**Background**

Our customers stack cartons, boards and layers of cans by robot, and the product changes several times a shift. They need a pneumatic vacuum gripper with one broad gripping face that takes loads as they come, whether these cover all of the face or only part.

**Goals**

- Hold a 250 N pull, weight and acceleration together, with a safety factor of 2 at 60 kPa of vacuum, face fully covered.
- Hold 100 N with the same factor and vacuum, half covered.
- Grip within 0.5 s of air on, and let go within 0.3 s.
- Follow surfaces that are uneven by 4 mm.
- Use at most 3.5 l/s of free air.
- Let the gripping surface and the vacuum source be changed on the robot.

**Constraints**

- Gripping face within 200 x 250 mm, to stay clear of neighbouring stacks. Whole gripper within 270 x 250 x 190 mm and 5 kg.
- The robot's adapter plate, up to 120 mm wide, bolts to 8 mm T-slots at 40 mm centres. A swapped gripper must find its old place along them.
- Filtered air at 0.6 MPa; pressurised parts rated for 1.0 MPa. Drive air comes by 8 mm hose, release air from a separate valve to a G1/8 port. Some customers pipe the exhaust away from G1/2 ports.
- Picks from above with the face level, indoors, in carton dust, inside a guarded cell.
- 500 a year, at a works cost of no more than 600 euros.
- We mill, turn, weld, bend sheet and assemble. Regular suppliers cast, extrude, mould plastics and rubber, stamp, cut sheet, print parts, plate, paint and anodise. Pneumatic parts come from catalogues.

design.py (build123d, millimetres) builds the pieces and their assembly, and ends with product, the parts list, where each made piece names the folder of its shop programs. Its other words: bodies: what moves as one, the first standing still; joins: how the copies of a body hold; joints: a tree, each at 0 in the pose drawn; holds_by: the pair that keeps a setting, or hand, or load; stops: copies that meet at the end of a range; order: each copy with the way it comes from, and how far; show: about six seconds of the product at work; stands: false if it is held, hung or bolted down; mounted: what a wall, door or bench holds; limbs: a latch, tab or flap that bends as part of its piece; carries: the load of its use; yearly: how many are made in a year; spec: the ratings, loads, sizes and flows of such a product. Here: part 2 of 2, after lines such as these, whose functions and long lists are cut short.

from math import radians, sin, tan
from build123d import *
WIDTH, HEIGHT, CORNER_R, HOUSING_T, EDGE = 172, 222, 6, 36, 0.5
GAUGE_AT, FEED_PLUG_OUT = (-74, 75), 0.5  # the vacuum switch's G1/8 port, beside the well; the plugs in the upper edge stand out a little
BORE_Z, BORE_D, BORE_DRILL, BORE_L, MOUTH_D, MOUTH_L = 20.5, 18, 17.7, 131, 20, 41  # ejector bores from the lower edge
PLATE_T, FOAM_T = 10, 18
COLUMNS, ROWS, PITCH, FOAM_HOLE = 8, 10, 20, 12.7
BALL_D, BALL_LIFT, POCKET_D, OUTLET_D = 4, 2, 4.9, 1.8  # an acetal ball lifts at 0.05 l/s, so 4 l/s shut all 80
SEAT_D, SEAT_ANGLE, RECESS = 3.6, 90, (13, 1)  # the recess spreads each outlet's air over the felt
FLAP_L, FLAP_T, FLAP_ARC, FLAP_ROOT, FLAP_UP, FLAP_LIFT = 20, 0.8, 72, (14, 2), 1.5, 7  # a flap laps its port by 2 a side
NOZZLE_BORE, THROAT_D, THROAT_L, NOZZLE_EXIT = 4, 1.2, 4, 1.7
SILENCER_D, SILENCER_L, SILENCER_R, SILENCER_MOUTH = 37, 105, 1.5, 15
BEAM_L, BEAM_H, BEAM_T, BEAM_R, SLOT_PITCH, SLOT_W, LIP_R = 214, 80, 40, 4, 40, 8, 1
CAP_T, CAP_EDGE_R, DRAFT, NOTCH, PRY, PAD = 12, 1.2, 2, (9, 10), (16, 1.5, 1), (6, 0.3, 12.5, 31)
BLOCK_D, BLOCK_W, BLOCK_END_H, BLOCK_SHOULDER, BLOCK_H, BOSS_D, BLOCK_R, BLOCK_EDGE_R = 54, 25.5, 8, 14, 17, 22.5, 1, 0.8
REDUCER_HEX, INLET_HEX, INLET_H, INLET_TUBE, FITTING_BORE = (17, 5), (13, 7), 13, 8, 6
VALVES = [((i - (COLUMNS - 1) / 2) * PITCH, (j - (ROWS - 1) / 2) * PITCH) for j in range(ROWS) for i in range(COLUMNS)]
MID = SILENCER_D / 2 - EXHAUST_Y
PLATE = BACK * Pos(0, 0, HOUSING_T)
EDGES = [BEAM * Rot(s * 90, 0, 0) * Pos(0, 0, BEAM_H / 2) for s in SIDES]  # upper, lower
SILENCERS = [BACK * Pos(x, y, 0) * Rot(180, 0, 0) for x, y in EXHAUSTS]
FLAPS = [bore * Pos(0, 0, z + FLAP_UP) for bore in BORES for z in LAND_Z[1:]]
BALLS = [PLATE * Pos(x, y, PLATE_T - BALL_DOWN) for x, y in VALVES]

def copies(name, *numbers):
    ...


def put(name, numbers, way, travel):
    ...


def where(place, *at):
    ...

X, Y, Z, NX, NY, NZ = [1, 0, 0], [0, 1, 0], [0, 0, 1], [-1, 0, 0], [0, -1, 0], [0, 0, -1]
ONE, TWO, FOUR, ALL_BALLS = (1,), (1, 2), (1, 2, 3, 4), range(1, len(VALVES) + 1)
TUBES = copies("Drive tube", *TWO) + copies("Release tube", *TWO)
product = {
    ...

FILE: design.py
    "joins": [  # the beam, block and corner screws are also set with medium thread-locker, against the robot's shaking
        *[[f"Ball screen-{n}", "Suction plate-1", "press"] for n in ALL_BALLS],
        ["Foam mat-1", "Suction plate-1", "glue"],  # by its adhesive back, and peeled off when worn
        *[[label, "Housing-1", "glue"] for label in ("Name plate-1", "Side label-1")],  # by their adhesive backs
        *[[f"Drive nozzle-{n}", f"Ejector tube-{n}", "press"] for n in TWO],
        *[[f"Silencer shell-{n}", f"Silencer base-{n}", how] for n in TWO for how in ("press", "snap")],
        *[[tube, f"Tube nipple-{n}", "press"] for n, tube in zip(FOUR, TUBES)],  # pushed over two barbs, and kept there by the elbow
        *[[tube, f"Elbow body-{n}", "press"] for n, tube in zip(FOUR, TUBES)],  # held by the elbow's toothed ring
    ],

    "joints": [{"name": f"valve {n}", "type": "slide", "on": "gripper", "moves": f"ball {n}", "at": where(at, 0, 0, 0), "axis": NX, "range": [0, BALL_LIFT], "holds_by": "load"}
               for n, at in zip(ALL_BALLS, BALLS)],  # loose in their pockets: the air lifts them, and their weight returns them
    "stops": [{"joint": f"valve {n}", "at": end, "between": [f"Valve ball-{n}", other]} for n in ALL_BALLS for end, other in ((0, f"Ball screen-{n}"), (BALL_LIFT, "Suction plate-1"))],
    "limbs": [{"name": f"flap {n}", "of": f"Check flap-{n}", "box": [[0, -BORE_D / 2, -FLAP_L], [BORE_D, BORE_D / 2, -FLAP_UP]],
               "at": where(at, BORE_D / 2 - FLAP_T, 0, -FLAP_UP), "axis": Y, "range": [0, FLAP_LIFT]} for n, at in zip(FOUR, FLAPS)],  # they bend along their length
    "order": [
        {"put": ["Housing-1"]},
        *[step for n in TWO for step in (
            {"group": f"ejector {n}", "steps": [
                {"put": [f"Ejector tube-{n}"]}, put("Drive nozzle", [n], Z, 20), put("Nozzle ring", [n], Z, 10),
                put("Stage ring", range(3 * n - 2, 3 * n + 1), Z, 100), put("Check flap", [2 * n - 1, 2 * n], X, 15),  # the rings are stretched over the lands
                put("Retainer", [n], NZ, 20), put("Key screw", [n], X, 10)]},
            {"put": [f"@ejector {n}"], "from": NZ, "travel": 140})],  # with greased rings
        put("Retainer screw", FOUR, NZ, 20), put("Feed plug", TWO, Z, 15), put("Vacuum switch", ONE, NX, 15),
        {"group": "beam", "steps": [
            {"put": ["Beam-1"]},
            put("Beam nut", TWO, NY, 120), put("Beam nut", (3, 4), Y, 120), put("Block nut", (1, 3), NY, 120), put("Block nut", (2, 4), Y, 120),
            put("Slot stop", TWO, NY, 20), put("Stop screw", TWO, NX, 20),
            *[step for n, way in ((1, NY), (2, Y)) for step in (
                put("Cap gasket", [n], way, 10), put("End cap", [n], way, 20), put("Cap screw seal", (2 * n - 1, 2 * n), way, 15),
                put("Cap screw", (2 * n - 1, 2 * n), way, 35), put("Plug seal", [n], way, 15), put("Plug", [n], way, 25))],
            *[step for n, way in ((1, Z), (2, NZ)) for step in (
                put("Tube nipple", (2 * n - 1, 2 * n), way, 25), put("Port ring", [n], way, 20), put("Port block", [n], way, 25),
                put("Block screw", (2 * n - 1, 2 * n), way, 30), put("Reducer", [n], way, 15))],
            put("Inlet fitting", ONE, Z, 15), put("Drive tube", TWO, Z, 20), put("Release tube", TWO, NZ, 20),
            *[{"put": [f"Elbow stud-{n}", f"Elbow body-{n}"], "from": Z if n < 3 else NZ, "travel": 20} for n in FOUR]]},
        {"put": ["@beam"], "from": NX, "travel": 30},  # the tubes bend while the studs are screwed home in turn, inside their swivelling elbows
        {"put": copies("Beam screw seal", *FOUR) + copies("Beam screw lip", *FOUR), "from": X, "travel": 20},
        put("Beam screw", FOUR, X, 55), put("Plate seal", ONE, X, 10), put("Suction filter", ONE, X, 10),
        {"group": "face", "steps": [{"put": ["Suction plate-1"]}, put("Valve ball", ALL_BALLS, X, 15), put("Ball screen", ALL_BALLS, X, 10), put("Foam mat", ONE, X, 10)]},
        {"put": ["@face"], "from": X, "travel": 30},
        put("Corner screw", FOUR, NX, 50),
        *[step for n in TWO for step in (
            {"group": f"silencer {n}", "steps": [{"put": [f"Silencer shell-{n}"]}, put("Silencer liner", [n], X, 100), put("Silencer base", [n], X, 30)]},
            {"put": [f"@silencer {n}"], "from": NX, "travel": 20})],
        put("Name plate", ONE, NX, 5), put("Side label", ONE, NY, 5),
    ],
    "show": [
        {"move": {f"flap {n}": FLAP_LIFT for n in FOUR}, "seconds": 1},  # drive air on: all three stages draw
        {"move": {f"valve {n}": BALL_LIFT for n in ALL_BALLS if abs(VALVES[n - 1][1]) > 3 * PITCH}, "seconds": 1},  # the holes beside the load shut
        {"move": {"flap 1": 0, "flap 3": 0}, "seconds": 1},  # the vacuum deepens: the last stage shuts first
        {"move": {"flap 2": 0, "flap 4": 0}, "seconds": 1},
        {"move": {f"valve {n}": 0 for n in ALL_BALLS}, "seconds": 2},  # release air
    ],
    "stands": False,
    "mounted": ["Beam-1"],  # a robot's adapter plate holds it by the two outer slots
    "carries": [{"on": ["Suction plate-1"], "newtons": 250, "way": X}],  # the load lies on the foam, and the vacuum pulls on the plate
    "spec": {
        "size": [SILENCER_L + HOUSING_T + PLATE_T + FOAM_T, BEAM_L + 2 * CAP_T, MID + HEIGHT / 2 + FEED_PLUG_OUT],
        "grams": 4960,
        "loads": [*[{"in": copy, "bar": 10} for copy in ("Beam-1", "End cap-1", "Port block-1")],  # rated for 10 bar, worked at 6
                  {"on": "Silencer shell-1", "newtons": 200, "way": Z, "at": where(SILENCERS[0], 0, 0, SILENCER_L - 5)}],  # a knock
        "mates": [["Reducer-2", "G1/8"], ["Housing-1", "G1/2"]],
        "flows": [
            {"of": "air", "bar": 6, "in": where(EDGES[0], 0, 0, BLOCK_H + REDUCER_HEX[1] + INLET_H), "out": where(SILENCERS[0], 0, 0, SILENCER_L - 1), "bore": THROAT_D},  # drive air, from a valve on the robot
            {"of": "air", "bar": 6, "in": where(EDGES[1], 0, 0, BLOCK_H + 3), "out": where(PLATE, *VALVES[0], PLATE_T + FOAM_T - 1), "bore": (POCKET_D - BALL_D) / 2},  # release air, from a 2/2 valve on the robot that otherwise seals this port
            {"of": "air", "bar": 0.6, "in": where(PLATE, *VALVES[0], PLATE_T + FOAM_T - 1), "out": where(PLATE, *VALVES[0], RECESS[1] / 2),
             "open": {"valve 1": 0}, "shut": {"valve 1": BALL_LIFT}, "bore": (POCKET_D - BALL_D) / 2},  # suction through one of the valves, 0.6 bar below ambient
        ],
    },
}
